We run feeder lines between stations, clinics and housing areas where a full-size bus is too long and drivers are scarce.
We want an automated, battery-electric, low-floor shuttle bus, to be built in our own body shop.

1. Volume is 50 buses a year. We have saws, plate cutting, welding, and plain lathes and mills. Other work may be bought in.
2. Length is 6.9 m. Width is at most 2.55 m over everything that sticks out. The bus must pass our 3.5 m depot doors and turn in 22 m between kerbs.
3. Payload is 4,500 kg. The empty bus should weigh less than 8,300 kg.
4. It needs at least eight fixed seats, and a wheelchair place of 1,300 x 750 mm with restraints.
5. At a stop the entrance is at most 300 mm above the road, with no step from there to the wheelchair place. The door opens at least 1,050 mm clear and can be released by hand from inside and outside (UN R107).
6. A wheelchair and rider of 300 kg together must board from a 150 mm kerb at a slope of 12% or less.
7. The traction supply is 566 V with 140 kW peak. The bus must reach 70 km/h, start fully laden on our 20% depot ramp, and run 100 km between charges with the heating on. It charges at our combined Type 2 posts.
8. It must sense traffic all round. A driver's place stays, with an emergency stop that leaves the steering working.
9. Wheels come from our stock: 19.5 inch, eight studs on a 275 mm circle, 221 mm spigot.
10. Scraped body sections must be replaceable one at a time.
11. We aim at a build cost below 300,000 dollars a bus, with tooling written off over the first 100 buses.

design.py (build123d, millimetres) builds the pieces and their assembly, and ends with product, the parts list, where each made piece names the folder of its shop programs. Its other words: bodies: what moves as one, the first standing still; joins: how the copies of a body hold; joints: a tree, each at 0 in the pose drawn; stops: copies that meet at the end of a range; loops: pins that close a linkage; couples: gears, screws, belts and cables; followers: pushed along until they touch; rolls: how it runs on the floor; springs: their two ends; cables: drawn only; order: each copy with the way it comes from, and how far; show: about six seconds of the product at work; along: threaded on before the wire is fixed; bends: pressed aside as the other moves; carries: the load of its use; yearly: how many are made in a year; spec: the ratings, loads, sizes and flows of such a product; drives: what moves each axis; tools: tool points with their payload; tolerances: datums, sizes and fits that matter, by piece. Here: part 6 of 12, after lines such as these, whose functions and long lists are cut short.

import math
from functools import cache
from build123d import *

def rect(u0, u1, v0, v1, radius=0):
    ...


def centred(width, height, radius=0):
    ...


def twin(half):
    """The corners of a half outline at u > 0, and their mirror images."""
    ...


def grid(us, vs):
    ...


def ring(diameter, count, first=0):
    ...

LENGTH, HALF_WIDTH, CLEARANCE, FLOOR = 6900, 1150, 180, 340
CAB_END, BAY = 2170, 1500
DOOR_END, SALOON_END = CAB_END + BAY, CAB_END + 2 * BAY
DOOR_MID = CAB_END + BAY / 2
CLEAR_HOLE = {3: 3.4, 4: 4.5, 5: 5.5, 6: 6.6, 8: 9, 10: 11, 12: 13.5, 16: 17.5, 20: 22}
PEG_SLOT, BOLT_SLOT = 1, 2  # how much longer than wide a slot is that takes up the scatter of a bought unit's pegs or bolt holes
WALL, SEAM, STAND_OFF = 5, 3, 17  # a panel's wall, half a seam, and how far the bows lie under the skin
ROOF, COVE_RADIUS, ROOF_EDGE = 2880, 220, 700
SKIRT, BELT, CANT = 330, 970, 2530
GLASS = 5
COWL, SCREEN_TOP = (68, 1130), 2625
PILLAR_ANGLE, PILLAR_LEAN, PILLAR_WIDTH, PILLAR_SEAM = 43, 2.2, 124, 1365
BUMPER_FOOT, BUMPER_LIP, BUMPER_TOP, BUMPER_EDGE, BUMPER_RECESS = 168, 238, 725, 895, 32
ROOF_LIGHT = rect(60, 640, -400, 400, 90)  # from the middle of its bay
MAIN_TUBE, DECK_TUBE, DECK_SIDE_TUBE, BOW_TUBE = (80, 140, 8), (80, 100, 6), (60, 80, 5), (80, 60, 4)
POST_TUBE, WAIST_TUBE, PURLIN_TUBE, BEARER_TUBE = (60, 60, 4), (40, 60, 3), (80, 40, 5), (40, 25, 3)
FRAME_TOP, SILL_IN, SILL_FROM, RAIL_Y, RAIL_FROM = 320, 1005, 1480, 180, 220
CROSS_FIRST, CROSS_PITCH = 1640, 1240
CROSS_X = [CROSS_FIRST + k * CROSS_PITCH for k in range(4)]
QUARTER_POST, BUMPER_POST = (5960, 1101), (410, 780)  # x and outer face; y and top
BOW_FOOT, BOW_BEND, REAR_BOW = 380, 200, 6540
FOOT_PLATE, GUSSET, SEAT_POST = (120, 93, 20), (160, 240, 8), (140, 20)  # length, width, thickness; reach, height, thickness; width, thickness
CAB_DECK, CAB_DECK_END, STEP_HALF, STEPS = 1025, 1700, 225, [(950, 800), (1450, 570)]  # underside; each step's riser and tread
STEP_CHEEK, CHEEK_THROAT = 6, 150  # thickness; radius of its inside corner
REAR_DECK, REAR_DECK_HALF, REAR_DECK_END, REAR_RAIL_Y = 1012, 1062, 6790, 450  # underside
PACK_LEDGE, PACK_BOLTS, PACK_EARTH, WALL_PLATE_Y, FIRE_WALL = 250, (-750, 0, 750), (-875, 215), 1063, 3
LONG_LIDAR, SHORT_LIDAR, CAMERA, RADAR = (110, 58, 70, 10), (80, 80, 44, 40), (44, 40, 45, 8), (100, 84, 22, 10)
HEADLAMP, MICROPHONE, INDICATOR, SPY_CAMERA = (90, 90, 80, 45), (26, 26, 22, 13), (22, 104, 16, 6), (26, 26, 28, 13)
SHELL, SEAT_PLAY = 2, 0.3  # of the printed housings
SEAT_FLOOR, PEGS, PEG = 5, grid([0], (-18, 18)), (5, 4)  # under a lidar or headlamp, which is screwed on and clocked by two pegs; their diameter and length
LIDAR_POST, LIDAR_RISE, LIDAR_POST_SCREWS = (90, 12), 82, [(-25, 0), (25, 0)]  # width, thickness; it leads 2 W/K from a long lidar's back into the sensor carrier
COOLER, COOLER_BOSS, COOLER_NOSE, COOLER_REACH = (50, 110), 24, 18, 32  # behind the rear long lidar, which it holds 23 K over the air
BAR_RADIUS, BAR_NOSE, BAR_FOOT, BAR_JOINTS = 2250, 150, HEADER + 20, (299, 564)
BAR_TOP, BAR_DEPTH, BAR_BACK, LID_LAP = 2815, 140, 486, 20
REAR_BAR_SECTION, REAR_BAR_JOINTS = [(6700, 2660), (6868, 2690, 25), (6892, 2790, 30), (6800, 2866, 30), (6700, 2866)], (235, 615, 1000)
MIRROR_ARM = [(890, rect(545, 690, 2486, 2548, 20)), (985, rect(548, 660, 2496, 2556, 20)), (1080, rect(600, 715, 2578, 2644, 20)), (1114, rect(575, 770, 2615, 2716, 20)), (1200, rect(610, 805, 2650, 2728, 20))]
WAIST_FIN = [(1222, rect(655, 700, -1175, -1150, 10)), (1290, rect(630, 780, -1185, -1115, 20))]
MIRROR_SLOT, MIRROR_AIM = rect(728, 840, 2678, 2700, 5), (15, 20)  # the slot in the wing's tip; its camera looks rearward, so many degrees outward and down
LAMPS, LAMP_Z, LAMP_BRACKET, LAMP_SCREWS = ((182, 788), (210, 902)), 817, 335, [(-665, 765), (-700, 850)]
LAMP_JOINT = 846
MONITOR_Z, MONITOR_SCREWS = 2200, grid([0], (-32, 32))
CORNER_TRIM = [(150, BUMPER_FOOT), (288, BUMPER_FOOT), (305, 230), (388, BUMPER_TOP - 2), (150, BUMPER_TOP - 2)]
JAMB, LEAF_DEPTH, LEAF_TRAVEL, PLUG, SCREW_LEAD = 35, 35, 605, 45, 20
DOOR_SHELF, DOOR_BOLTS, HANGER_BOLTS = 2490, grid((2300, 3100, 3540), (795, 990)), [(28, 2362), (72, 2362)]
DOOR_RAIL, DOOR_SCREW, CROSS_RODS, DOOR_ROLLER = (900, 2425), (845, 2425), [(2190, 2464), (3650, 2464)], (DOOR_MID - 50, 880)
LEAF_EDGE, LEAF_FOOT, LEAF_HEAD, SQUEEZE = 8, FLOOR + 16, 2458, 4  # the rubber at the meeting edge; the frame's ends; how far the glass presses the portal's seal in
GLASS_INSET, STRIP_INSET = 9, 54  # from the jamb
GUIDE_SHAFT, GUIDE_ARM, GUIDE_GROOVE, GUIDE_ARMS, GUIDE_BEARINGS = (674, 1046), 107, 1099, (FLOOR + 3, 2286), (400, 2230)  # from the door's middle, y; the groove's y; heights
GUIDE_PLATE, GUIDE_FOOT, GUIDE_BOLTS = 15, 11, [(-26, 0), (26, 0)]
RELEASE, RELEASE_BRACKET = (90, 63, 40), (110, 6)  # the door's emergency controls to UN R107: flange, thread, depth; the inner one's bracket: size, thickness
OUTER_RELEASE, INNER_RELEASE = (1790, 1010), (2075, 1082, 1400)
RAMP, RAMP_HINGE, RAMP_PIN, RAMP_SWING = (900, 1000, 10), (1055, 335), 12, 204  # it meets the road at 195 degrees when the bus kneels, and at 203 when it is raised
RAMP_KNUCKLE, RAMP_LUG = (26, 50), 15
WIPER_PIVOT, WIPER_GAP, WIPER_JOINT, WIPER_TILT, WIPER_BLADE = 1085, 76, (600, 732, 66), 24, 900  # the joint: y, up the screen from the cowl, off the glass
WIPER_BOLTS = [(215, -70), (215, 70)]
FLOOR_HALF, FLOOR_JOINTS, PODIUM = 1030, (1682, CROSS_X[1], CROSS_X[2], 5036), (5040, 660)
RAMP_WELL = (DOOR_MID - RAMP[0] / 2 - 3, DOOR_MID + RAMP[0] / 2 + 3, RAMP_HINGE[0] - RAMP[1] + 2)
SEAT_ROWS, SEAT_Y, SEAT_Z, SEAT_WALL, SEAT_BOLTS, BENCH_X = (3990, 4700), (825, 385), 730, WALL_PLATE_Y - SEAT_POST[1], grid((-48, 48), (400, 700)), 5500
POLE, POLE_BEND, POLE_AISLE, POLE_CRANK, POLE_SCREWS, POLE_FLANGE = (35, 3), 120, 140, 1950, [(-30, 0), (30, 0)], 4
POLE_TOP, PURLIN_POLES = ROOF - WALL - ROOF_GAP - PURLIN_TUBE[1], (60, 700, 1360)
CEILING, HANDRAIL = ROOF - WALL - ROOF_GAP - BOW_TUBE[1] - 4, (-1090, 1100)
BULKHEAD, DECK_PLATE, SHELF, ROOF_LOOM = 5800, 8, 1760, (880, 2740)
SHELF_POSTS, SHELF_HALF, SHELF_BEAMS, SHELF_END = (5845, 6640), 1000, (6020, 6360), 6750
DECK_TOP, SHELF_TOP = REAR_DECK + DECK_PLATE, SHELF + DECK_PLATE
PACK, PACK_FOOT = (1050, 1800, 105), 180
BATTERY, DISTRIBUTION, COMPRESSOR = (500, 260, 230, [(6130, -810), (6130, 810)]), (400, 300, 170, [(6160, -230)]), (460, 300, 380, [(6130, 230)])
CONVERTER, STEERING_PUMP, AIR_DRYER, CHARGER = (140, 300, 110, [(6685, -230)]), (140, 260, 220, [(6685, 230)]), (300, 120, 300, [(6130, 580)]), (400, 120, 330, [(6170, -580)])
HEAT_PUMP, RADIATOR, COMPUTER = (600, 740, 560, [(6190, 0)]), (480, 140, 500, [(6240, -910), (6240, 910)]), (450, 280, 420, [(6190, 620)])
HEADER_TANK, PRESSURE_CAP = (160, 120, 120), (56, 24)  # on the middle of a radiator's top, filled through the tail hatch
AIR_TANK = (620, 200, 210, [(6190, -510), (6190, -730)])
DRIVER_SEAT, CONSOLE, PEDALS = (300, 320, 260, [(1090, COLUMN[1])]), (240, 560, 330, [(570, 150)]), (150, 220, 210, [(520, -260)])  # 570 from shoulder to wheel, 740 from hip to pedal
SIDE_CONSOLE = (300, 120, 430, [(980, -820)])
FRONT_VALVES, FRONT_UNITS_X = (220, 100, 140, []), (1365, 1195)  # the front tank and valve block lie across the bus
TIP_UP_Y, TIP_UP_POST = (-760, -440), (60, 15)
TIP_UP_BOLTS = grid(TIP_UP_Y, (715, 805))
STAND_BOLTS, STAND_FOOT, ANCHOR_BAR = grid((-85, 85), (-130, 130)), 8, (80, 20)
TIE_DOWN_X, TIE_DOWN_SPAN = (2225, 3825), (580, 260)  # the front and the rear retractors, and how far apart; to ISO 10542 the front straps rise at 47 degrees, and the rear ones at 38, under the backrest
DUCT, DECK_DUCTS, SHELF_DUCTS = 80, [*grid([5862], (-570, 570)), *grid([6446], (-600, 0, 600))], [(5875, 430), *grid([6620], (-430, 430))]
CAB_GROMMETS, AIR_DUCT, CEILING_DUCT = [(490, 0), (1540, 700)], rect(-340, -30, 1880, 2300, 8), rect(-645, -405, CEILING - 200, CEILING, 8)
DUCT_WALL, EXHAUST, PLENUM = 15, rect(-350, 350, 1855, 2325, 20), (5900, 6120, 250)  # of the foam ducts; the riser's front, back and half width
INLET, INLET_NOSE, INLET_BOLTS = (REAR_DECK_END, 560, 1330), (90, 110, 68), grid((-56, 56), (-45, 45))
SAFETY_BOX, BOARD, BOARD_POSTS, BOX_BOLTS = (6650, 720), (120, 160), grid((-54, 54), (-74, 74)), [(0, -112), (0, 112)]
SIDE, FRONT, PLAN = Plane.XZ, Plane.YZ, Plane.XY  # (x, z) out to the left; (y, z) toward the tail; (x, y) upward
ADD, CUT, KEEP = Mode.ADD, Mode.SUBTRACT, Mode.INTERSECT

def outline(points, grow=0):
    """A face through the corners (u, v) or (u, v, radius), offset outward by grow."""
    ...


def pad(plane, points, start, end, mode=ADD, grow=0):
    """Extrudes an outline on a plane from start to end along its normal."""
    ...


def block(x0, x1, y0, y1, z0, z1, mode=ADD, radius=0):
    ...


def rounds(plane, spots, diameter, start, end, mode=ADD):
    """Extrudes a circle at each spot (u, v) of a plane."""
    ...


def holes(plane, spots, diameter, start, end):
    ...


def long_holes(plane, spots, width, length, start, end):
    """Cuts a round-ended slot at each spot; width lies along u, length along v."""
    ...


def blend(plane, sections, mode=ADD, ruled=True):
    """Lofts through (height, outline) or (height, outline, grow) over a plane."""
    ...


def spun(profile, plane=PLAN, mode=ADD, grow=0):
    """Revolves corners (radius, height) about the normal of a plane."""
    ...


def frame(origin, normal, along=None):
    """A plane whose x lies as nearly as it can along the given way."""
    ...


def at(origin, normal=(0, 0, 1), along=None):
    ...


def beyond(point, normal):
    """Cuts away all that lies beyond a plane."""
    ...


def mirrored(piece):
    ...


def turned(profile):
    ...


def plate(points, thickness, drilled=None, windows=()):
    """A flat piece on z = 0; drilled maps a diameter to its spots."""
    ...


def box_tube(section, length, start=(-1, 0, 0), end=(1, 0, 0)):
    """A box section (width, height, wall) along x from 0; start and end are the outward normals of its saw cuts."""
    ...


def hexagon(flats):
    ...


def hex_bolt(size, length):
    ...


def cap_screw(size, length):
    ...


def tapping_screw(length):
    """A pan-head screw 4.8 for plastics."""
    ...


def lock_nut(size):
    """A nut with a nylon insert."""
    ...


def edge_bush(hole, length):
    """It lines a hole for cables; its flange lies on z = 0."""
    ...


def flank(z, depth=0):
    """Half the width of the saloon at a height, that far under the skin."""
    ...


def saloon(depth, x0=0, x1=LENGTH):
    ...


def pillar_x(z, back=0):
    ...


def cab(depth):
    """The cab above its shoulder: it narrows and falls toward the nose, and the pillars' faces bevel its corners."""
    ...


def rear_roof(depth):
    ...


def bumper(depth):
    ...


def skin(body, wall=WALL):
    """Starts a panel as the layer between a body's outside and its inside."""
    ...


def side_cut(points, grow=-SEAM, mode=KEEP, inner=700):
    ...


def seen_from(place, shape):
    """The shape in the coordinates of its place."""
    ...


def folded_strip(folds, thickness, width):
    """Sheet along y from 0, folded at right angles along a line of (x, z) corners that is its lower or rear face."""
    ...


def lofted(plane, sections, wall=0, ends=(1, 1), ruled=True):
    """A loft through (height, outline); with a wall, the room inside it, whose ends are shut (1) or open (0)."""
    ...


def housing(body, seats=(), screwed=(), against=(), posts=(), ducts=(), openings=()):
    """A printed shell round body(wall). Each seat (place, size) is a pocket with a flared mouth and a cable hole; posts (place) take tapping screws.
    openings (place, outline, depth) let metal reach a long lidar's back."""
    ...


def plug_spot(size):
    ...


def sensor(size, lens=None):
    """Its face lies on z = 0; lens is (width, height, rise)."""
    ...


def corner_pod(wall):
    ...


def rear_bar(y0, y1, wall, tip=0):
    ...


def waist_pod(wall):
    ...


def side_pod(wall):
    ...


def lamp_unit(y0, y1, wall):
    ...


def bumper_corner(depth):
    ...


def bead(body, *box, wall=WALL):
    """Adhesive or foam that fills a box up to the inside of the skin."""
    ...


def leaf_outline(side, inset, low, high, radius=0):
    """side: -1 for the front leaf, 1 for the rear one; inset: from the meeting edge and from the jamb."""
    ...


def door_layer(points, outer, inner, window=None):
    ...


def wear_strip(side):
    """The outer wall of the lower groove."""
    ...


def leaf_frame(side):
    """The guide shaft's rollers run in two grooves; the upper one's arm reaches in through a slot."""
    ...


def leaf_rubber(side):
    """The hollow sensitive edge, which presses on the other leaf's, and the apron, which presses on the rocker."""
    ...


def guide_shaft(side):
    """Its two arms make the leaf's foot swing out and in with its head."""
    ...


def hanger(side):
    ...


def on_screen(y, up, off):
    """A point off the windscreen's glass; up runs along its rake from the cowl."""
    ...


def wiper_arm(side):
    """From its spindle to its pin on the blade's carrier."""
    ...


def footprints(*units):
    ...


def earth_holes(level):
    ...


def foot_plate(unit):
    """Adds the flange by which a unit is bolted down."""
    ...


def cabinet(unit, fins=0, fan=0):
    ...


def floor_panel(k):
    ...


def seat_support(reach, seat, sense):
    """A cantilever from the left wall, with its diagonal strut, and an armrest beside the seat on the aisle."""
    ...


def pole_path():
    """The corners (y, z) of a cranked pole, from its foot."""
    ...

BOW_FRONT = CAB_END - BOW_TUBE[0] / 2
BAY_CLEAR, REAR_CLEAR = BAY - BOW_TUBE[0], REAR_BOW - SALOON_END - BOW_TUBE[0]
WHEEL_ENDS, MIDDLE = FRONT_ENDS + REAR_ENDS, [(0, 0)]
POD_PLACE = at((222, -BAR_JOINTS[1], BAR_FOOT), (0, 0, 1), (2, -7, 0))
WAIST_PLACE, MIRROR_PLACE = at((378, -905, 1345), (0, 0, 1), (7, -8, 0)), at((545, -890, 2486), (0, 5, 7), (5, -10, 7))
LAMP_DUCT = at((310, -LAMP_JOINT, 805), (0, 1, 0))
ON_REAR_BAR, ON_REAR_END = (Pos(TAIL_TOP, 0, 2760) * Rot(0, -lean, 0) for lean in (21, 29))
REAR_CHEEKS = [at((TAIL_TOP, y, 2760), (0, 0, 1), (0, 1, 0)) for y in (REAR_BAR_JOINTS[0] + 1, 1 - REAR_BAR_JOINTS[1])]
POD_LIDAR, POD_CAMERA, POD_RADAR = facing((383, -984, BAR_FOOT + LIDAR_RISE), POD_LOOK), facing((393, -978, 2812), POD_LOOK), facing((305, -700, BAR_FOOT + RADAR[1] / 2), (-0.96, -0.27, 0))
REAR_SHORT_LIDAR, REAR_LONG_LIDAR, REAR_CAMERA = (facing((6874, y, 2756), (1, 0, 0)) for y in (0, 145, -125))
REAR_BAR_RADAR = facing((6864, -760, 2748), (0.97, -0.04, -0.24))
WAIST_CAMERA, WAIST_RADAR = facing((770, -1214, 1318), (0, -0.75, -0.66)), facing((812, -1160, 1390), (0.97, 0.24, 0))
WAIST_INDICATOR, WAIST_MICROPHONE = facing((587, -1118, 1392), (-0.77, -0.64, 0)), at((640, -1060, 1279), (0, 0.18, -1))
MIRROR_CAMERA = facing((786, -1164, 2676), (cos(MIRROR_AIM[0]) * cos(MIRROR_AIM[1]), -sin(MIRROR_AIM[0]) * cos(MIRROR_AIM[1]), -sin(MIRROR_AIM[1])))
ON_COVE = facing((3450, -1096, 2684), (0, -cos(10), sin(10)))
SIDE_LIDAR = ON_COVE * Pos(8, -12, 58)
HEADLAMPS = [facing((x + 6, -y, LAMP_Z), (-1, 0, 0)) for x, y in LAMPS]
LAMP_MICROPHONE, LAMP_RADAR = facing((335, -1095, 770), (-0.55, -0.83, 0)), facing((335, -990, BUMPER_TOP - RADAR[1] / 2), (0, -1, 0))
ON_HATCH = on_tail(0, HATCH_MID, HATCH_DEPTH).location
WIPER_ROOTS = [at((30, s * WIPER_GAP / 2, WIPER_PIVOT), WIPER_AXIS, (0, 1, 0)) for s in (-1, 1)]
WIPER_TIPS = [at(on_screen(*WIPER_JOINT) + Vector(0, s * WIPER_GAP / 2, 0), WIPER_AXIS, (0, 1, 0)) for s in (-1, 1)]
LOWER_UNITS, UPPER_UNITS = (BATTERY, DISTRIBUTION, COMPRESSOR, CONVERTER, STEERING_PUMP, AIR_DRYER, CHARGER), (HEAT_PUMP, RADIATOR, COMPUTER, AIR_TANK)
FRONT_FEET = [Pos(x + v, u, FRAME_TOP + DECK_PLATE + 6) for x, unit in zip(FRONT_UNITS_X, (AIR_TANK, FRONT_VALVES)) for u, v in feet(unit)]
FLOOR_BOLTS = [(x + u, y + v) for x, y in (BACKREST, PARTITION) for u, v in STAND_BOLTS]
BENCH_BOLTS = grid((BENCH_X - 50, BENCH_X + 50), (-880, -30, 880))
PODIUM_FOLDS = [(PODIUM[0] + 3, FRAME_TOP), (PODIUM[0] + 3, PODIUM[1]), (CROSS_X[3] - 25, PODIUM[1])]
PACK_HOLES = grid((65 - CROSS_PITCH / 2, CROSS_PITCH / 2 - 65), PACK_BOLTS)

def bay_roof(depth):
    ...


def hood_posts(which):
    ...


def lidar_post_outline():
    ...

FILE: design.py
@cache
def make_left_corner_pod():
    return seen_from(POD_PLACE, housing(corner_pod, [(POD_CAMERA, CAMERA)], [(POD_LIDAR, LONG_LIDAR)], posts=hood_posts("pod"), ducts=[at((434, -690, 2740), (1, 0, 0))],
                                        openings=[(POD_LIDAR, lidar_post_outline(), LIDAR_POST[1] + 1)]))


def make_right_corner_pod():
    return mirrored(make_left_corner_pod())


def make_hood_lid():
    with BuildPart() as part:
        rounds(PLAN, [(BAR_NOSE + BAR_RADIUS, 0)], 2 * (BAR_RADIUS - BAR_DEPTH + LID_LAP), 0, 4)
        block(0, BAR_BACK, -BAR_JOINTS[1], BAR_JOINTS[1], 0, 4, KEEP)
    return part.part


def make_rear_bar_middle():
    body = lambda wall: rear_bar(-REAR_BAR_JOINTS[0], REAR_BAR_JOINTS[0], wall)
    return seen_from(ON_REAR_BAR, housing(body, [(REAR_CAMERA, CAMERA)], [(REAR_SHORT_LIDAR, SHORT_LIDAR), (REAR_LONG_LIDAR, LONG_LIDAR)], [rear_roof(0)], openings=[(REAR_LONG_LIDAR, centred(COOLER_NOSE, COOLER_NOSE, 8), SEAT_FLOOR + 1)]))


def make_rear_bar_cheek():
    """A length of extruded profile between the printed housings."""
    with BuildPart() as part:
        add(rear_bar(1 - REAR_BAR_JOINTS[1], -REAR_BAR_JOINTS[0] - 1, 0))
        add(rear_bar(-REAR_BAR_JOINTS[2], 0, 3), mode=CUT)
        add(rear_roof(0), mode=CUT)
    return seen_from(REAR_CHEEKS[0], part.part)


@cache
def make_left_rear_bar_end():
    return seen_from(ON_REAR_END, housing(lambda wall: rear_bar(*REAR_BAR_JOINTS[1:], wall, 22), [(REAR_BAR_RADAR, RADAR)], against=[rear_roof(0)]))


def make_right_rear_bar_end():
    return mirrored(make_left_rear_bar_end())

@cache
def make_left_waist_pod():
    seats = [(WAIST_CAMERA, SPY_CAMERA), (WAIST_RADAR, RADAR), (WAIST_INDICATOR, INDICATOR), (WAIST_MICROPHONE, MICROPHONE)]
    over_pillar = bead(cab, 0, pillar_x(PILLAR_SEAM, PILLAR_WIDTH + 6), -1200, 0, 1200, 1500, wall=-SEAT_PLAY)
    return seen_from(WAIST_PLACE, housing(waist_pod, seats, against=[cab(0), over_pillar]))


def make_right_waist_pod():
    return mirrored(make_left_waist_pod())


@cache
def make_left_waist_fin():
    with BuildPart() as part:
        add(lofted(PLAN, WAIST_FIN))
        add(lofted(PLAN, WAIST_FIN, 2 * SHELL, (1, 0)), mode=CUT)
        add(waist_pod(0), mode=CUT)
    return part.part


def make_right_waist_fin():
    return mirrored(make_left_waist_fin())


def mirror_arm(wall):
    with BuildPart() as part:
        add(lofted(SIDE, MIRROR_ARM, 1.4 * wall, (0, 1)))
        pad(SIDE, MIRROR_SLOT, MIRROR_ARM[-1][0] - 5 - wall, 1300, CUT, wall)
    return part.part


@cache
def make_left_mirror_arm():
    return seen_from(MIRROR_PLACE, housing(mirror_arm, [(MIRROR_CAMERA, CAMERA)], against=[cab(0)]))


def make_right_mirror_arm():
    return mirrored(make_left_mirror_arm())


@cache
def make_left_lidar_pod():
    return seen_from(ON_COVE, housing(side_pod, screwed=[(SIDE_LIDAR, SHORT_LIDAR)], against=[saloon(0)]))


def make_right_lidar_pod():
    return mirrored(make_left_lidar_pod())


@cache
def make_left_lamp_housing():
    posts = [at((LAMP_BRACKET, y, z), (-1, 0, 0)) for y, z in LAMP_SCREWS]
    return housing(lambda wall: lamp_unit(-LAMP_JOINT, 0, wall), screwed=[(HEADLAMPS[0], HEADLAMP)], posts=posts, ducts=[LAMP_DUCT])


def make_right_lamp_housing():
    return mirrored(make_left_lamp_housing())


@cache
def make_left_lamp_cowl():
    seats, screwed = [(LAMP_MICROPHONE, MICROPHONE)], [(HEADLAMPS[1], HEADLAMP)]
    return housing(lambda wall: lamp_unit(-HALF_WIDTH, -LAMP_JOINT, wall), seats, screwed, ducts=[LAMP_DUCT, at((LAMP_BRACKET, -870, 800), (1, 0, 0))])


def make_right_lamp_cowl():
    return mirrored(make_left_lamp_cowl())


def make_lamp_bracket():
    return plate(rect(-830, -630, BUMPER_TOP + 5, CAB_DECK - 8, 10), 5, {5.5: LAMP_SCREWS})


def make_tapping_screw():
    return tapping_screw(22)


@cache
def make_left_bumper_corner():
    with BuildPart() as part:
        skin(bumper_corner)
        side_cut(CORNER_TRIM, 0, inner=BUMPER_EDGE + 1)
    return part.part


def make_right_bumper_corner():
    return mirrored(make_left_bumper_corner())


def make_corner_absorber_set():
    edge = SEAM - BUMPER_EDGE
    with BuildPart() as part:
        add(bead(bumper_corner, 0, 270, edge - 70, edge, 270, 680))
        add(bead(bumper, 0, 270, edge, edge + 20, 270, 680))
        mirror(about=Plane.XZ)
    return part.part


def make_radar_bracket():
    return plate([(-30, 0), (30, 0), (50, 335, 12), (-50, 335, 12)], 4, {CLEAR_HOLE[5]: [(0, 290)], 12: [(plug_spot(RADAR)[0], 290)], PEG[0] + 0.2: [(u, 290 + v) for u, v in PEGS]})


def make_long_lidar():
    return sensor(LONG_LIDAR, (96, 42, 3))


def make_short_lidar():
    return sensor(SHORT_LIDAR, (70, 70, 26))


def make_screw_m5x12():
    return cap_screw(5, 12)


def make_camera():
    return sensor(CAMERA, (28, 28, 8))


def make_side_camera():
    return sensor(SPY_CAMERA, (20, 20, 7))


def make_radar():
    return sensor(RADAR)


def make_microphone():
    return sensor(MICROPHONE, (18, 18, 3))


def make_headlamp():
    """Two screws in its rim aim the optic inside its case."""
    with BuildPart() as part:
        add(sensor(HEADLAMP, (78, 78, 18)))
        rounds(PLAN, ring(84, 4)[:2], 5, 0, 2)
    return part.part


def make_side_indicator():
    return sensor(INDICATOR, (16, 96, 4))


def make_fog_lamp():
    return turned([(0, 0), (48, 0), (48, 14), (42, 16), (40, 12), (22, 26, 40), (0, 26)])


def make_marker_lamp():
    lens = twin([(5, -75, 4), (21, -20, 60), (21, 60, 12)])
    return lofted(PLAN, [(0, lens), (14, [(u * 0.6, v * 0.9, r * 0.6) for u, v, r in lens])])


def make_side_marker():
    return lofted(PLAN, [(0, centred(120, 36, 10)), (8, centred(110, 26, 6))])


def make_side_reflector():
    return lofted(PLAN, [(0, centred(120, 26, 8)), (6, centred(114, 20, 5))])


def make_mirror_monitor():
    """It shows the driver what the camera wing on its side sees."""
    screen_ = Plane(Pos(90, 0, 60) * Rot(0, 30, 0))
    with BuildPart() as part:
        block(-18, 18, -42, 42, 0, 5, radius=6)
        rounds(PLAN, MIDDLE, 22, 5, 22)
        rounds(frame((0, 0, 15), (90, 0, 50)), MIDDLE, 16, 0, 105)
        pad(screen_, centred(140, 320, 12), 0, 24)
        pad(screen_, centred(118, 294, 3), 23, 24, CUT)
        holes(PLAN, MONITOR_SCREWS, CLEAR_HOLE[5], 0, 5)
    return part.part


def make_towing_cap():
    """It is bonded on, and no towing eye lies behind it"""
    return lofted(PLAN, [(0, centred(46, 76, 22)), (8, centred(38, 68, 18))])


def make_door_seal():
    """The shut leaves press its lip in by a quarter."""
    between = lambda inset, low, high: rect(CAB_END + inset, DOOR_END - inset, low, high)
    with BuildPart() as part:
        add(door_layer(between(JAMB, SKIRT, CANT - 15), GLASS - SQUEEZE, STAND_OFF, between(54, 0, CANT - 45)))
        block(CAB_END + 54, DOOR_END - 54, flank(CANT, STAND_OFF), flank(CANT, 8), CANT - 45, CANT - 15)
        for x in (CAB_END + SEAM, DOOR_END - SEAM - JAMB):
            add(door_layer(rect(x, x + JAMB, SKIRT, CANT - SEAM), 0, STAND_OFF))
        block(CAB_END, DOOR_END, 0, flank(BOW_FOOT, STAND_OFF), 0, BOW_FOOT, CUT)
    return part.part


def make_guide_plate():
    return plate(rect(-42, 42, -25, 25, 4), GUIDE_PLATE, {8: GUIDE_BOLTS})


def make_guide_bearing():
    shaft = BAY_CLEAR / 2 - GUIDE_PLATE - GUIDE_SHAFT[0]
    with BuildPart() as part:
        pad(PLAN, centred(80, 40, 6), 0, GUIDE_FOOT)
        pad(SIDE, [(-18, 0), (18, 0), (18, shaft + 18, 17), (-18, shaft + 18, 17)], -20, 20)
        holes(SIDE, [(0, shaft)], 25.1, -20, 20)
        holes(PLAN, GUIDE_BOLTS, CLEAR_HOLE[8], 0, GUIDE_FOOT)
    return part.part


def make_front_door_guide():
    return guide_shaft(-1)


def make_rear_door_guide():
    return guide_shaft(1)


def make_door_shelf():
    rail, bow_ = (flank(CANT, STAND_OFF) - depth for depth in (WAIST_TUBE[0], BOW_TUBE[1]))
    half = [(BAY / 2 + 30, 760, 4), (BAY / 2 + 30, bow_), (BAY_CLEAR / 2, bow_), (BAY_CLEAR / 2, rail)]
    return plate([(DOOR_MID + x, *rest) for x, *rest in twin(half)], 8, {8: DOOR_BOLTS})


def make_door_drive_base():
    with BuildPart() as part:
        block(CAB_END, DOOR_END, 770, 1015, DOOR_SHELF - 8, DOOR_SHELF)
        for x, z in CROSS_RODS:
            block(x - 20, x + 20, 770, 800, z - 14, DOOR_SHELF)
            block(x - 20, x + 20, 935 + PLUG + 0.3, 1015, z - 14, DOOR_SHELF)
        rounds(SIDE, CROSS_RODS, 16, -1000, -780)
        holes(PLAN, DOOR_BOLTS[2:4], CLEAR_HOLE[8], DOOR_SHELF - 8, DOOR_SHELF)
        long_holes(PLAN, DOOR_BOLTS[:2] + DOOR_BOLTS[4:], CLEAR_HOLE[8] + BOLT_SLOT, CLEAR_HOLE[8], DOOR_SHELF - 8, DOOR_SHELF)
    return part.part


def door_track(mode):
    """The groove's outer rail, or its inner one."""
    x, y = DOOR_ROLLER
    with BuildPart() as part:
        block(x - LEAF_TRAVEL - 25, x + 30, y - 30, y + PLUG + 25, DOOR_SHELF - 28, DOOR_SHELF - 8)
        pad(PLAN, [(x + 40, y - 40), (x - PLUG, y + PLUG), (CAB_END, y + PLUG), (CAB_END, 1000), (x + 40, 1000)], 0, DOOR_SHELF, mode)
        with BuildSketch(PLAN.offset(DOOR_SHELF - 28)):
            with BuildLine() as path:
                FilletPolyline((x, y), (x - PLUG, y + PLUG), (x - LEAF_TRAVEL, y + PLUG), radius=30)
            make_face(path.wire().offset_2d(10.05))
        extrude(amount=18, mode=CUT)
    return part.part


def make_outer_door_track():
    return door_track(KEEP)


def make_inner_door_track():
    return door_track(CUT)


def make_door_carriage():
    with BuildPart() as part:
        for x, _ in CROSS_RODS:
            block(x - 20, x + 20, 800, 935, 2392, DOOR_SHELF - 10)
        block(CROSS_RODS[0][0], CROSS_RODS[1][0], DOOR_RAIL[0] - 15, DOOR_RAIL[0] + 15, DOOR_RAIL[1] - 15, DOOR_RAIL[1] + 15)
        holes(SIDE, CROSS_RODS, 16.1, -1000, -780)
        holes(FRONT, [DOOR_SCREW], 20.1, CAB_END + 10, DOOR_END)
    return part.part


def make_door_motor():
    """Either Bowden cable lifts its brake and cuts its supply; the steep lead screw then lets the leaves be pushed open by hand."""
    with BuildPart() as part:
        spun([(10.05, 0), (32, 0), (32, 70), (28, 74), (28, 190, 6), (0, 190), (0, 170.2), (20.1, 170.2), (20.1, 79.8), (10.05, 79.8)], Plane((DOOR_END, *DOOR_SCREW), (0, 1, 0), (1, 0, 0)))
        block(DOOR_END + 125, DOOR_END + 175, DOOR_SCREW[0] + 24, DOOR_SCREW[0] + 56, DOOR_SCREW[1] - 16, DOOR_SCREW[1] + 16, radius=4)
    return part.part


def make_emergency_release():
    """A cup with a flange; its handle winds in a Bowden cable, and stays turned until it is reset."""
    flange, thread, depth = RELEASE
    with BuildPart() as part:
        spun([(0, -depth), (thread / 2, -depth), (thread / 2, 0), (flange / 2, 0), (flange / 2, 2), (flange / 2 - 3, 4), (27, 4), (27, -20), (5, -20), (5, -18), (0, -18)])
        pad(PLAN, centred(12, 50, 5), -18, 2)
    return part.part


def make_release_nut():
    with BuildPart() as part:
        pad(PLAN, hexagon(72), 0, 8)
        holes(PLAN, MIDDLE, RELEASE[1], 0, 8)
    return part.part


def make_release_bracket():
    """It is welded to the front door bow, and holds the inner emergency control 1060 above the floor."""
    size, thickness = RELEASE_BRACKET
    reach = BOW_FRONT - INNER_RELEASE[0]
    return plate([(-size / 2, -size / 2, 20), (reach, -size / 2), (reach, size / 2), (-size / 2, size / 2, 20)], thickness, {RELEASE[1] + 1: MIDDLE})


def make_door_screw():
    with BuildPart() as part:
        rounds(FRONT, [DOOR_SCREW], 20, CAB_END + 10.2, DOOR_END + 80)
        rounds(FRONT, [DOOR_SCREW], 40, DOOR_END + 80, DOOR_END + 170)
    return part.part


def make_front_hanger():
    return hanger(-1)


def make_rear_hanger():
    return hanger(1)


def make_front_leaf_frame():
    return leaf_frame(-1)


def make_leaf_glass():
    return door_layer(leaf_outline(-1, (LEAF_EDGE, GLASS_INSET), SKIRT, CANT - SEAM), 0, GLASS)


def make_wear_strip():
    return wear_strip(-1)


def make_front_leaf_rubber():
    return leaf_rubber(-1)


def make_rear_leaf_frame():
    return leaf_frame(1)


def make_rear_leaf_rubber():
    return leaf_rubber(1)


def make_ramp():
    width, length, thickness = RAMP
    diameter, reach = RAMP_KNUCKLE
    half = [(width / 2, 6 - length, 5), (width / 2, -diameter / 2), (width / 2 - reach, -diameter / 2), (width / 2 - reach, 6)]
    return plate(twin(half), thickness, windows=[rect(-60, 60, 50 - length, 85 - length, 17)])  # the hand hole


def knuckle_profile():
    (diameter, length), bore = RAMP_KNUCKLE, RAMP_PIN / 2 + 0.05
    return [(bore, 0), (diameter / 2 - 0.5, 0), (diameter / 2, 0.5), (diameter / 2, length - 0.5), (diameter / 2 - 0.5, length), (bore, length)]


def make_ramp_knuckle():
    """It is welded into a corner of the ramp."""
    return turned(knuckle_profile())


def make_ramp_lug():
    return plate([(-20, FRAME_TOP - RAMP_HINGE[1]), (16, FRAME_TOP - RAMP_HINGE[1]), (15, 15, 13), (-15, 15, 13)], RAMP_LUG, {RAMP_PIN: MIDDLE})


def make_ramp_pin():
    r = RAMP_PIN / 2
    return turned([(0, 0), (r - 1, 0), (r, 1), (r, 44.5), (r + 0.02, 45), (r + 0.02, 59), (r - 1, 60), (0, 60)])


def make_wiper_motor():
    with BuildPart() as part:
        block(140, 250, -95, 95, 1075, COWL[1] - SEAM, radius=20)
        rounds(SIDE, [(205, 1085)], 76, 90, 230)
        for root in WIPER_ROOTS:
            rounds(Plane(root), MIDDLE, 24, -135, -8)
            holes(Plane(root), MIDDLE, 16.1, -125, 0)
            holes(Plane(root), MIDDLE, 20.2, -125.1, -114.9)
        beyond((0, 0, COWL[1] - SEAM), (0, 0, 1))
        holes(PLAN, WIPER_BOLTS, 8, COWL[1] - 25, COWL[1])
    return part.part


def make_wiper_spindle():
    return turned([(0, -125), (10, -125), (10, -115), (8, -115), (8, 20), (0, 20)])


def make_wiper_arm():
    return wiper_arm(0)


def make_wiper_blade():
    y, up, off = WIPER_JOINT
    line = lambda along, lift: on_screen(y, up + along, lift)
    way = line(1, 0) - line(0, 0)
    with BuildPart() as part:
        loft([frame(line(s * WIPER_BLADE / 2, 4 + h / 2), way) * outline(centred(h, 10, 3)) for s, h in ((-1, 12), (0, 34), (1, 12))], ruled=True)
        middle = Plane(WIPER_TIPS[0] * Pos(WIPER_GAP / 2, 0, 0))
        pad(middle, centred(WIPER_GAP + 24, 22, 10), -12, -0.2)
        rounds(middle, MIDDLE, 12, -45, -6)
        for tip in WIPER_TIPS:
            spun([(0, -1), (5, -1), (5, 14.2), (8, 14.2), (8, 17), (0, 17)], Plane(tip))
    return part.part


def make_wiper_rubber():
    """Its lip lies over on the glass."""
    y, up, _ = WIPER_JOINT
    start, end = (on_screen(y, up + s * WIPER_BLADE / 2, 1.8) for s in (-1, 1))
    with BuildPart() as part:
        pad(frame(start, end - start), centred(4.4, 2.5), 0, WIPER_BLADE)
    return part.part


def make_cab_heel_wall():
    points = [(STEP_HALF + STEP_CHEEK, FRAME_TOP), (1070, FRAME_TOP), (1100, CAB_DECK), (STEP_HALF + STEP_CHEEK, CAB_DECK)]
    return plate([(-y, z) for y, z in points], 3, {CLEAR_HOLE[10]: TIP_UP_BOLTS})


def make_tip_up_post():
    """Two behind the heel wall take the tip-up seat's moment to the cross member and the cab's deck."""
    return plate(rect(-TIP_UP_POST[0] / 2, TIP_UP_POST[0] / 2, FRAME_TOP, CAB_DECK), TIP_UP_POST[1], {10: [(0, z) for y, z in TIP_UP_BOLTS if y == TIP_UP_Y[0]]})


def make_rear_deck():
    """Its edges lap the side rails, and are notched for the posts and the gussets."""
    lap, y, post, gusset = REAR_DECK_HALF + 20, REAR_DECK_HALF - 2, QUARTER_POST[0], REAR_BOW - BOW_TUBE[0] / 2 - GUSSET[2]
    half = [(CROSS_X[3] - 40, lap), (post - 31, lap), (post - 31, y), (post + 31, y), (post + 31, lap), (gusset, lap), (gusset, y), (REAR_DECK_END, y, 160)]
    points = [*((x, -y, *r) for x, y, *r in half), *reversed(half)]
    return plate(points, DECK_PLATE, {8: footprints(*LOWER_UNITS) + BENCH_BOLTS + earth_holes(DECK_TOP), DUCT: DECK_DUCTS})


def make_shelf_post():
    return box_tube(WAIST_TUBE, SHELF - DECK_TOP)


def make_shelf_side_beam():
    return box_tube(DECK_SIDE_TUBE, SHELF_POSTS[1] - SHELF_POSTS[0] - WAIST_TUBE[0])


def make_shelf_cross_beam():
    return box_tube(DECK_SIDE_TUBE, 2 * SHELF_HALF - DECK_SIDE_TUBE[0])


def make_equipment_shelf():
    box = [(SAFETY_BOX[0] + u, SAFETY_BOX[1] + v) for u, v in BOX_BOLTS]
    return plate(rect(BULKHEAD + 16, SHELF_END, -1035, 1035, 30), DECK_PLATE, {8: footprints(*UPPER_UNITS) + box + earth_holes(SHELF_TOP), DUCT: SHELF_DUCTS})


def make_duct_bush():
    return edge_bush(DUCT, DECK_PLATE + 2)


def make_cab_duct_bush():
    return edge_bush(50, 5)


def make_earth_stud():
    return turned([(0, -8), (4, -8), (4, 0), (10, 0), (10, 5), (7, 5), (7, 16), (4, 16), (4, 22), (0, 22)])


def make_valve_tray():
    half = [(1135, 230, 10), (1262, 230, 10), (1262, 350, 10), (1470, 350, 10)]
    return plate([*half, *((x, -y, r) for x, y, r in reversed(half))], DECK_PLATE, {8: [tuple(foot.position)[:2] for foot in FRONT_FEET]})


def make_inlet_bracket():
    return plate(twin([(70, DECK_TOP - INLET[2]), (70, 75, 12)]), DECK_PLATE, {6: INLET_BOLTS}, [centred(INLET_NOSE[0] - 8, INLET_NOSE[1] - 8, 12)])


def make_anchor_bar():
    """The backrest, the partition and the wheelchair's retractors are bolted to it through the floor."""
    return plate(rect(CROSS_X[1] + 40, CROSS_X[2] - 40, -ANCHOR_BAR[0] / 2, ANCHOR_BAR[0] / 2), ANCHOR_BAR[1], {12: grid(sorted({TIE_DOWN_X[0] + CROSS_PITCH, TIE_DOWN_X[1], *(x for x, _ in FLOOR_BOLTS)}), [0])})


def make_podium():
    return folded_strip(PODIUM_FOLDS, 3, 2000)


def make_podium_floor():
    """It keeps the road's spray out from under the podium."""
    foot = FOOT_PLATE[0] / 2 + 8
    half = [(PODIUM[0] + 3, FLOOR_HALF), (SALOON_END - foot, FLOOR_HALF), (SALOON_END - foot, SILL_IN), (SALOON_END + foot, SILL_IN), (SALOON_END + foot, FLOOR_HALF), (CROSS_X[3] - 25, FLOOR_HALF)]
    return plate([*((x, -y) for x, y in half), *reversed(half)], 2)


def make_seat_post():
    """It takes a seat's moment to the sill and the waist rail."""
    return plate(rect(-SEAT_POST[0] / 2, SEAT_POST[0] / 2, FRAME_TOP, BELT + 10), SEAT_POST[1], {10: SEAT_BOLTS})


def make_front_floor():
    return floor_panel(0)


def make_middle_floor():
    return floor_panel(1)


def make_rear_floor():
    return floor_panel(2)


def make_ramp_tray():
    """Its opening gives the fingers room under the ramp's hand hole."""
    x0, x1, y = RAMP_WELL
    return plate(rect(x0 + 1, x1 - 1, y + 1, FLOOR_HALF, 6), FLOOR - FRAME_TOP - RAMP[2], windows=[rect(DOOR_MID - 70, DOOR_MID + 70, y + 35, y + 115, 12)])


def make_bulkhead_half():
    rail = flank(CANT, STAND_OFF) - WAIST_TUBE[0] - 2
    points = [(1, DECK_TOP), (1100, DECK_TOP), (1100, 1800), (1086, CANT - 64), (rail, CANT - 64, 6), (rail, CANT + 28, 6), (1078, CANT + 28), (1056, POLE_TOP, 200), (1, POLE_TOP)]
    return plate([(-y, *rest) for y, *rest in points], 12, {50: [(-ROOF_LOOM[0], ROOF_LOOM[1])]}, [AIR_DUCT, CEILING_DUCT])


def make_air_duct():
    """The heat pump draws the saloon's air through two of these."""
    (y0, z0, _), _, (y1, z1, _), _ = AIR_DUCT
    opening, depth = centred(y1 - y0 - 1, z1 - z0 - 1, 7.5), HEAT_PUMP[3][0][0] - HEAT_PUMP[0] / 2 - BULKHEAD
    with BuildPart() as part:
        pad(FRONT, opening, -4, 0, grow=18)
        pad(FRONT, opening, 0, depth)
        pad(FRONT, opening, 0, depth, CUT, -3)
        for z in range(-196, 197, 14):
            block(-4, 0, -145, 145, z - 4, z + 4, CUT)
    return part.part


def plenum():
    """It leads the heat pump's air up, and through the bulkhead into the two ceiling ducts; it passes under the bows on its way in."""
    (front, back, half), (y, low, _), high = PLENUM, CEILING_DUCT[0], CEILING
    with BuildPart() as part:
        for wall, mode in ((0, ADD), (DUCT_WALL, CUT)):
            block(front + wall, back - wall, wall - half, half - wall, SHELF_TOP + HEAT_PUMP[2], low + wall, mode)
            block(BULKHEAD + 12 + wall, back - wall, y - DUCT_WALL + wall, DUCT_WALL - y - wall, low - DUCT_WALL + wall, high - wall, mode)
        for s in (-1, 1):
            pad(FRONT, [(s * u, *rest) for u, *rest in CEILING_DUCT], BULKHEAD, BULKHEAD + 12 + DUCT_WALL, CUT, -6)
    return part.part


def make_ceiling_duct():
    """It runs the saloon's length, and blows down through slots and forward into the cab."""
    (y0, z0, _), _, (y1, z1, _), _ = CEILING_DUCT
    section, length = centred(y1 - y0, z1 - z0, 8), BULKHEAD - CAB_END - 30
    with BuildPart() as part:
        pad(FRONT, section, -length, 0)
        pad(FRONT, section, 2 - length, 0, CUT, -2)
        for x in range(300, length, 600):
            for y in (-25, 25):
                block(-x - 250, -x + 250, y - 6, y + 6, (z0 - z1) / 2, 0, CUT, 5)
        rounds(PLAN, grid(range(-600, 300 - length, -600), [0]), 60, (z0 - z1) / 2 - 4, (z0 - z1) / 2)
        pad(FRONT, centred(160, 60, 10), -length, 2 - length, CUT)
    return part.part

def exhaust_duct():
    """The heat pump's warm air leaves through it and the hatch's upper slots, so none is drawn in again."""
    with BuildPart() as part:
        start = HEAT_PUMP[3][0][0] + HEAT_PUMP[0] / 2
        pad(FRONT, EXHAUST, start, LENGTH)
        pad(FRONT, EXHAUST, start, LENGTH, CUT, -DUCT_WALL)
        beyond(ON_HATCH.position, Plane(ON_HATCH).z_dir)
    return part.part


def radiator_shroud():
    """A radiator's fan blows out through it and the perforated panel."""
    length, width, height, ((_, y), _) = RADIATOR
    opening = [(u, v + SHELF_TOP + height / 2, r) for u, v, r in centred(length - 28, height - 48, 20)]
    with BuildPart() as part:
        pad(SIDE, opening, width / 2 - y, 1200)
        pad(SIDE, opening, width / 2 - y, 1200, CUT, -DUCT_WALL)
        add(bay_roof(WALL), mode=KEEP)
    return part.part


def make_ceiling_panel():
    return plate(centred(BAY - 2 * SEAM, 2 * ROOF_EDGE - 110), 4, windows=[ROOF_LIGHT])


def make_passenger_seat():
    shell = [(-222, 8, 16), (-205, 66, 36), (125, 50, 70), (235, 560, 400), (262, 722, 10), (290, 718, 10), (272, 540, 400), (175, 0, 70)]
    with BuildPart() as part:
        pad(SIDE, shell, -215, 215)
        pad(SIDE, rect(-250, 300, -10, 600), -3, 3, CUT)  # the seam between its two pads
        pad(SIDE, shell, -3, 3, grow=-3)
        pad(FRONT, twin([(215, -10), (215, 430, 500), (176, 716, 70)]), -250, 300, KEEP)
        pad(FRONT, twin([(140, 640, 14), (128, 688, 30)]), 200, 300, CUT)
        block(-25, 25, -150, 150, 0, 30)
    return part.part


def make_double_seat_support():
    return seat_support(840, SEAT_Y[1], 1)


def make_single_seat_support():
    return seat_support(400, SEAT_Y[0], -1)


def make_bolt_m10x25():
    return hex_bolt(10, 25)


def make_bench_support():
    with BuildPart() as part:
        block(BENCH_X - 70, BENCH_X + 70, -905, 905, 0, 6)
        block(BENCH_X - 25, BENCH_X + 25, -905, 905, 6, 46)
        holes(PLAN, BENCH_BOLTS[1::3], CLEAR_HOLE[8], 0, 6)
        long_holes(PLAN, BENCH_BOLTS[::3] + BENCH_BOLTS[2::3], CLEAR_HOLE[8], CLEAR_HOLE[8] + BOLT_SLOT, 0, 6)
    return part.part


def make_door_pole():
    return turned(rect(POLE[0] / 2 - POLE[1], POLE[0] / 2, 0, pole_path()[-1][1]))


def make_aisle_pole():
    with BuildPart() as part:
        with BuildLine(FRONT) as path:
            FilletPolyline(*pole_path(), radius=POLE_BEND)
        with BuildSketch():
            Circle(POLE[0] / 2)
            Circle(POLE[0] / 2 - POLE[1], mode=CUT)
        sweep(path=path.wire())
    return part.part


def make_pole_flange():
    return plate(centred(90, 54, 20), POLE_FLANGE, {5.5: POLE_SCREWS, 10: MIDDLE})


def stand(board, thickness):
    """A board across the bus on two legs and a foot."""
    with BuildPart() as part:
        pad(PLAN, centred(220, 310, 15), 0, STAND_FOOT)
        rounds(PLAN, [(0, -75), (0, 75)], 42, STAND_FOOT, board[0][1] + 100)
        pad(FRONT, board, -thickness / 2, thickness / 2)
        holes(PLAN, STAND_BOLTS, CLEAR_HOLE[12], 0, STAND_FOOT)
    return part.part


def make_wheelchair_backrest():
    """The chair faces forward with its back against the board. The reel, guide and buckle are those of its rider's three-point belt."""
    with BuildPart() as part:
        add(stand(rect(-190, 190, 420, 1320, 70), 70))
        block(-35, 35, -260, -190, 490, 590, radius=10)
        block(-24, 24, -213, -210, 590, 1210)
        block(-32, 32, -225, -190, 1190, 1230, radius=6)
        block(-20, 20, 190, 220, 490, 570, radius=6)
    return part.part


def make_tie_down():
    """A retractor with its belt wound up and its hook stowed; four hold the wheelchair."""
    with BuildPart() as part:
        pad(PLAN, rect(-25, 115, -40, 40, 15), 0, STAND_FOOT)
        pad(SIDE, [(35, STAND_FOOT), (110, STAND_FOOT), (110, 85, 35), (35, 85, 35)], -36, 36)
        pad(SIDE, [(105, 40), (150, 40, 10), (150, 68), (142, 68), (142, 48, 3), (105, 48)], -6, 6)
        holes(PLAN, MIDDLE, CLEAR_HOLE[12], 0, STAND_FOOT)
    return part.part


def make_partition():
    return stand(rect(-170, 170, 200, 1750, 40), 8)


def make_tip_up_seat():
    with BuildPart() as part:
        pad(FRONT, rect(-800, -400, 685, 830, 10), 0, 6)
        pad(FRONT, rect(-730, -470, 700, 810, 10), 6, 60)
        pad(FRONT, rect(-810, -390, 830, 1200, 70), 45, 125)
        pad(FRONT, rect(-730, -470, 780, 860, 10), 45, 100)
        holes(FRONT, TIP_UP_BOLTS, CLEAR_HOLE[10], 0, 6)
    return part.part


def make_driver_seat():
    with BuildPart() as part:
        foot_plate(DRIVER_SEAT)
        blend(PLAN, [(6, centred(*DRIVER_SEAT[:2], 30)), (DRIVER_SEAT[2], centred(360, 380, 40))])
        pad(SIDE, [(-270, 260, 30), (-260, 385, 50), (170, 350, 60), (260, 950, 200), (270, 1150, 35), (350, 1150, 35), (360, 930, 200), (270, 260, 60)], -245, 245)
        for s in (-1, 1):
            pad(FRONT, [(s * 260, 880), (s * 140, 970, 30), (s * 120, 1160), (s * 260, 1160)], 100, 400, CUT)
    return part.part


def make_console():
    length, width, height, _ = CONSOLE
    with BuildPart() as part:
        foot_plate(CONSOLE)
        pad(SIDE, [(-length / 2, 6), (length / 2, 6), (length / 2, height - 60, 30), (length / 2 - 60, height, 20), (-length / 2, height, 20)], -width / 2, width / 2)
        pad(Plane(Pos(-40, -90, height - 10) * Rot(0, -15, -20) * FRONT.location), rect(-160, 160, 0, 220, 12), -14, 14)
    return part.part


def make_side_console():
    """It holds the stop button under the driver's left hand."""
    return cabinet(SIDE_CONSOLE)


def make_stop_button():
    return turned([(0, 0), (30, 0), (30, 6), (12, 6), (12, 20), (20, 20), (20, 34, 8), (0, 36)])


def make_pedal_unit():
    with BuildPart() as part:
        foot_plate(PEDALS)
        pad(PLAN, centred(*PEDALS[:2], 10), 6, 40)
        for y0, y1 in ((-95, -10), (30, 90)):
            pad(SIDE, [(55, 38), (72, 42), (-85, PEDALS[2], 4), (-98, PEDALS[2] - 12, 4)], -y1, -y0)
    return part.part


def make_bolt_m8x25():
    return hex_bolt(8, 25)


def make_nut_m8():
    return lock_nut(8)


def make_battery_pack():
    length, width, height = PACK
    with BuildPart() as part:
        pad(PLAN, centred(length, width, 30), PACK_FOOT, PACK_FOOT + height)
        pad(PLAN, centred(CROSS_PITCH - 90, width - 120, 15), PACK_LEDGE - 12, PACK_LEDGE)
        holes(PLAN, PACK_HOLES, CLEAR_HOLE[12], 0, FLOOR)
    return part.part


def make_bolt_m12x30():
    return hex_bolt(12, 30)


def make_service_battery():
    with BuildPart() as part:
        add(cabinet(BATTERY))
        rounds(PLAN, [(200, -80), (200, 80)], 20, BATTERY[2], BATTERY[2] + 20)
    return part.part


def make_distribution_box():
    return cabinet(DISTRIBUTION)


def make_compressor():
    with BuildPart() as part:
        foot_plate(COMPRESSOR)
        block(-200, 200, -90, 90, 6, 60)
        rounds(FRONT, [(0, 160)], 240, -COMPRESSOR[0] / 2, 30)
        block(30, COMPRESSOR[0] / 2, -110, 110, 50, 260, radius=20)
        for z in range(260, COMPRESSOR[2], 20):
            rounds(PLAN, [(130, 0)], 110, z, z + 20)
            rounds(PLAN, [(130, 0)], 160, z + 14, z + 20)
    return part.part


def make_converter():
    return cabinet(CONVERTER, 12)


def make_steering_pump():
    return cabinet(STEERING_PUMP)


def make_air_dryer():
    with BuildPart() as part:
        foot_plate(AIR_DRYER)
        pad(PLAN, centred(*AIR_DRYER[:2], 10), 6, 130)
        spun([(0, 130), (58, 130), (58, AIR_DRYER[2], 25), (0, AIR_DRYER[2])], PLAN.shift_origin((-80, 0, 0)))
    return part.part


def make_front_valve_block():
    return cabinet(FRONT_VALVES)


def make_charge_inlet():
    width, height, reach = INLET_NOSE
    with BuildPart() as part:
        pad(PLAN, centred(width + 44, height + 20, 10), 0, 6)
        pad(PLAN, centred(width, height, 20), 6, reach)
        pad(PLAN, centred(width - 10, height - 10, 12), -90, 0)
        holes(PLAN, INLET_BOLTS, CLEAR_HOLE[6], 0, 6)
    return part.part


def make_charger():
    return cabinet(CHARGER, 5)


def make_heat_pump():
    """Outside air comes in at its sides and leaves by the two fans behind; the saloon's comes in at the front and leaves at the top."""
    length, _, height, ((x, _),) = HEAT_PUMP
    with BuildPart() as part:
        add(cabinet(HEAT_PUMP, fan=400))
        for s in (-1, 1):
            spun(rect(40, 160, length / 2 - 30, length / 2), frame((0, s * 168, (EXHAUST[0][1] + EXHAUST[2][1]) / 2 - SHELF_TOP), (1, 0, 0)), CUT)
            pad(FRONT, [(s * y, z - SHELF_TOP, r) for y, z, r in AIR_DUCT], -length / 2, 30 - length / 2, CUT, -6)
        block(PLENUM[0] + DUCT_WALL - x, PLENUM[1] - DUCT_WALL - x, DUCT_WALL - PLENUM[2], PLENUM[2] - DUCT_WALL, height - 30, height, CUT)
        add([Pos(-x, 0, -SHELF_TOP) * duct for duct in (plenum(), exhaust_duct())])
    return part.part


def make_radiator():
    """Its circuit is filled at the header tank, whose pressure cap and air space take up the coolant's growth."""
    length, width, height = HEADER_TANK
    top = RADIATOR[2] + height
    with BuildPart() as part:
        add(cabinet(RADIATOR, fan=420))
        pad(PLAN, centred(length, width, 16), RADIATOR[2], top)
        rounds(PLAN, MIDDLE, PRESSURE_CAP[0], top, top + PRESSURE_CAP[1])
        add(Pos(*RADIATOR[3][0], SHELF_TOP).inverse() * Pos(RADIATOR[3][0][0], 0, 0) * radiator_shroud())
    return part.part


def make_computer():
    return cabinet(COMPUTER, 12)


def make_air_tank():
    length, width, height, _ = AIR_TANK
    with BuildPart() as part:
        foot_plate(AIR_TANK)
        shell = [(0, -length / 2), (width / 2 - 70, -length / 2), (width / 2 - 20, 20 - length / 2), (width / 2, 70 - length / 2)]
        spun([*shell, *((r, -x) for r, x in reversed(shell))], frame((0, 0, height - width / 2), (1, 0, 0)))
        for x in (-180, 180):
            block(x - 15, x + 15, -70, 70, 6, 50)
    return part.part


def make_equipment_bolt():
    return hex_bolt(8, 16)


def make_controller_base():
    return plate(centred(150, 250, 8), 3, {CLEAR_HOLE[8]: BOX_BOLTS, 4.2: BOARD_POSTS})


def make_board_standoff():
    return turned(rect(1.5, 2.1, 0, 10))
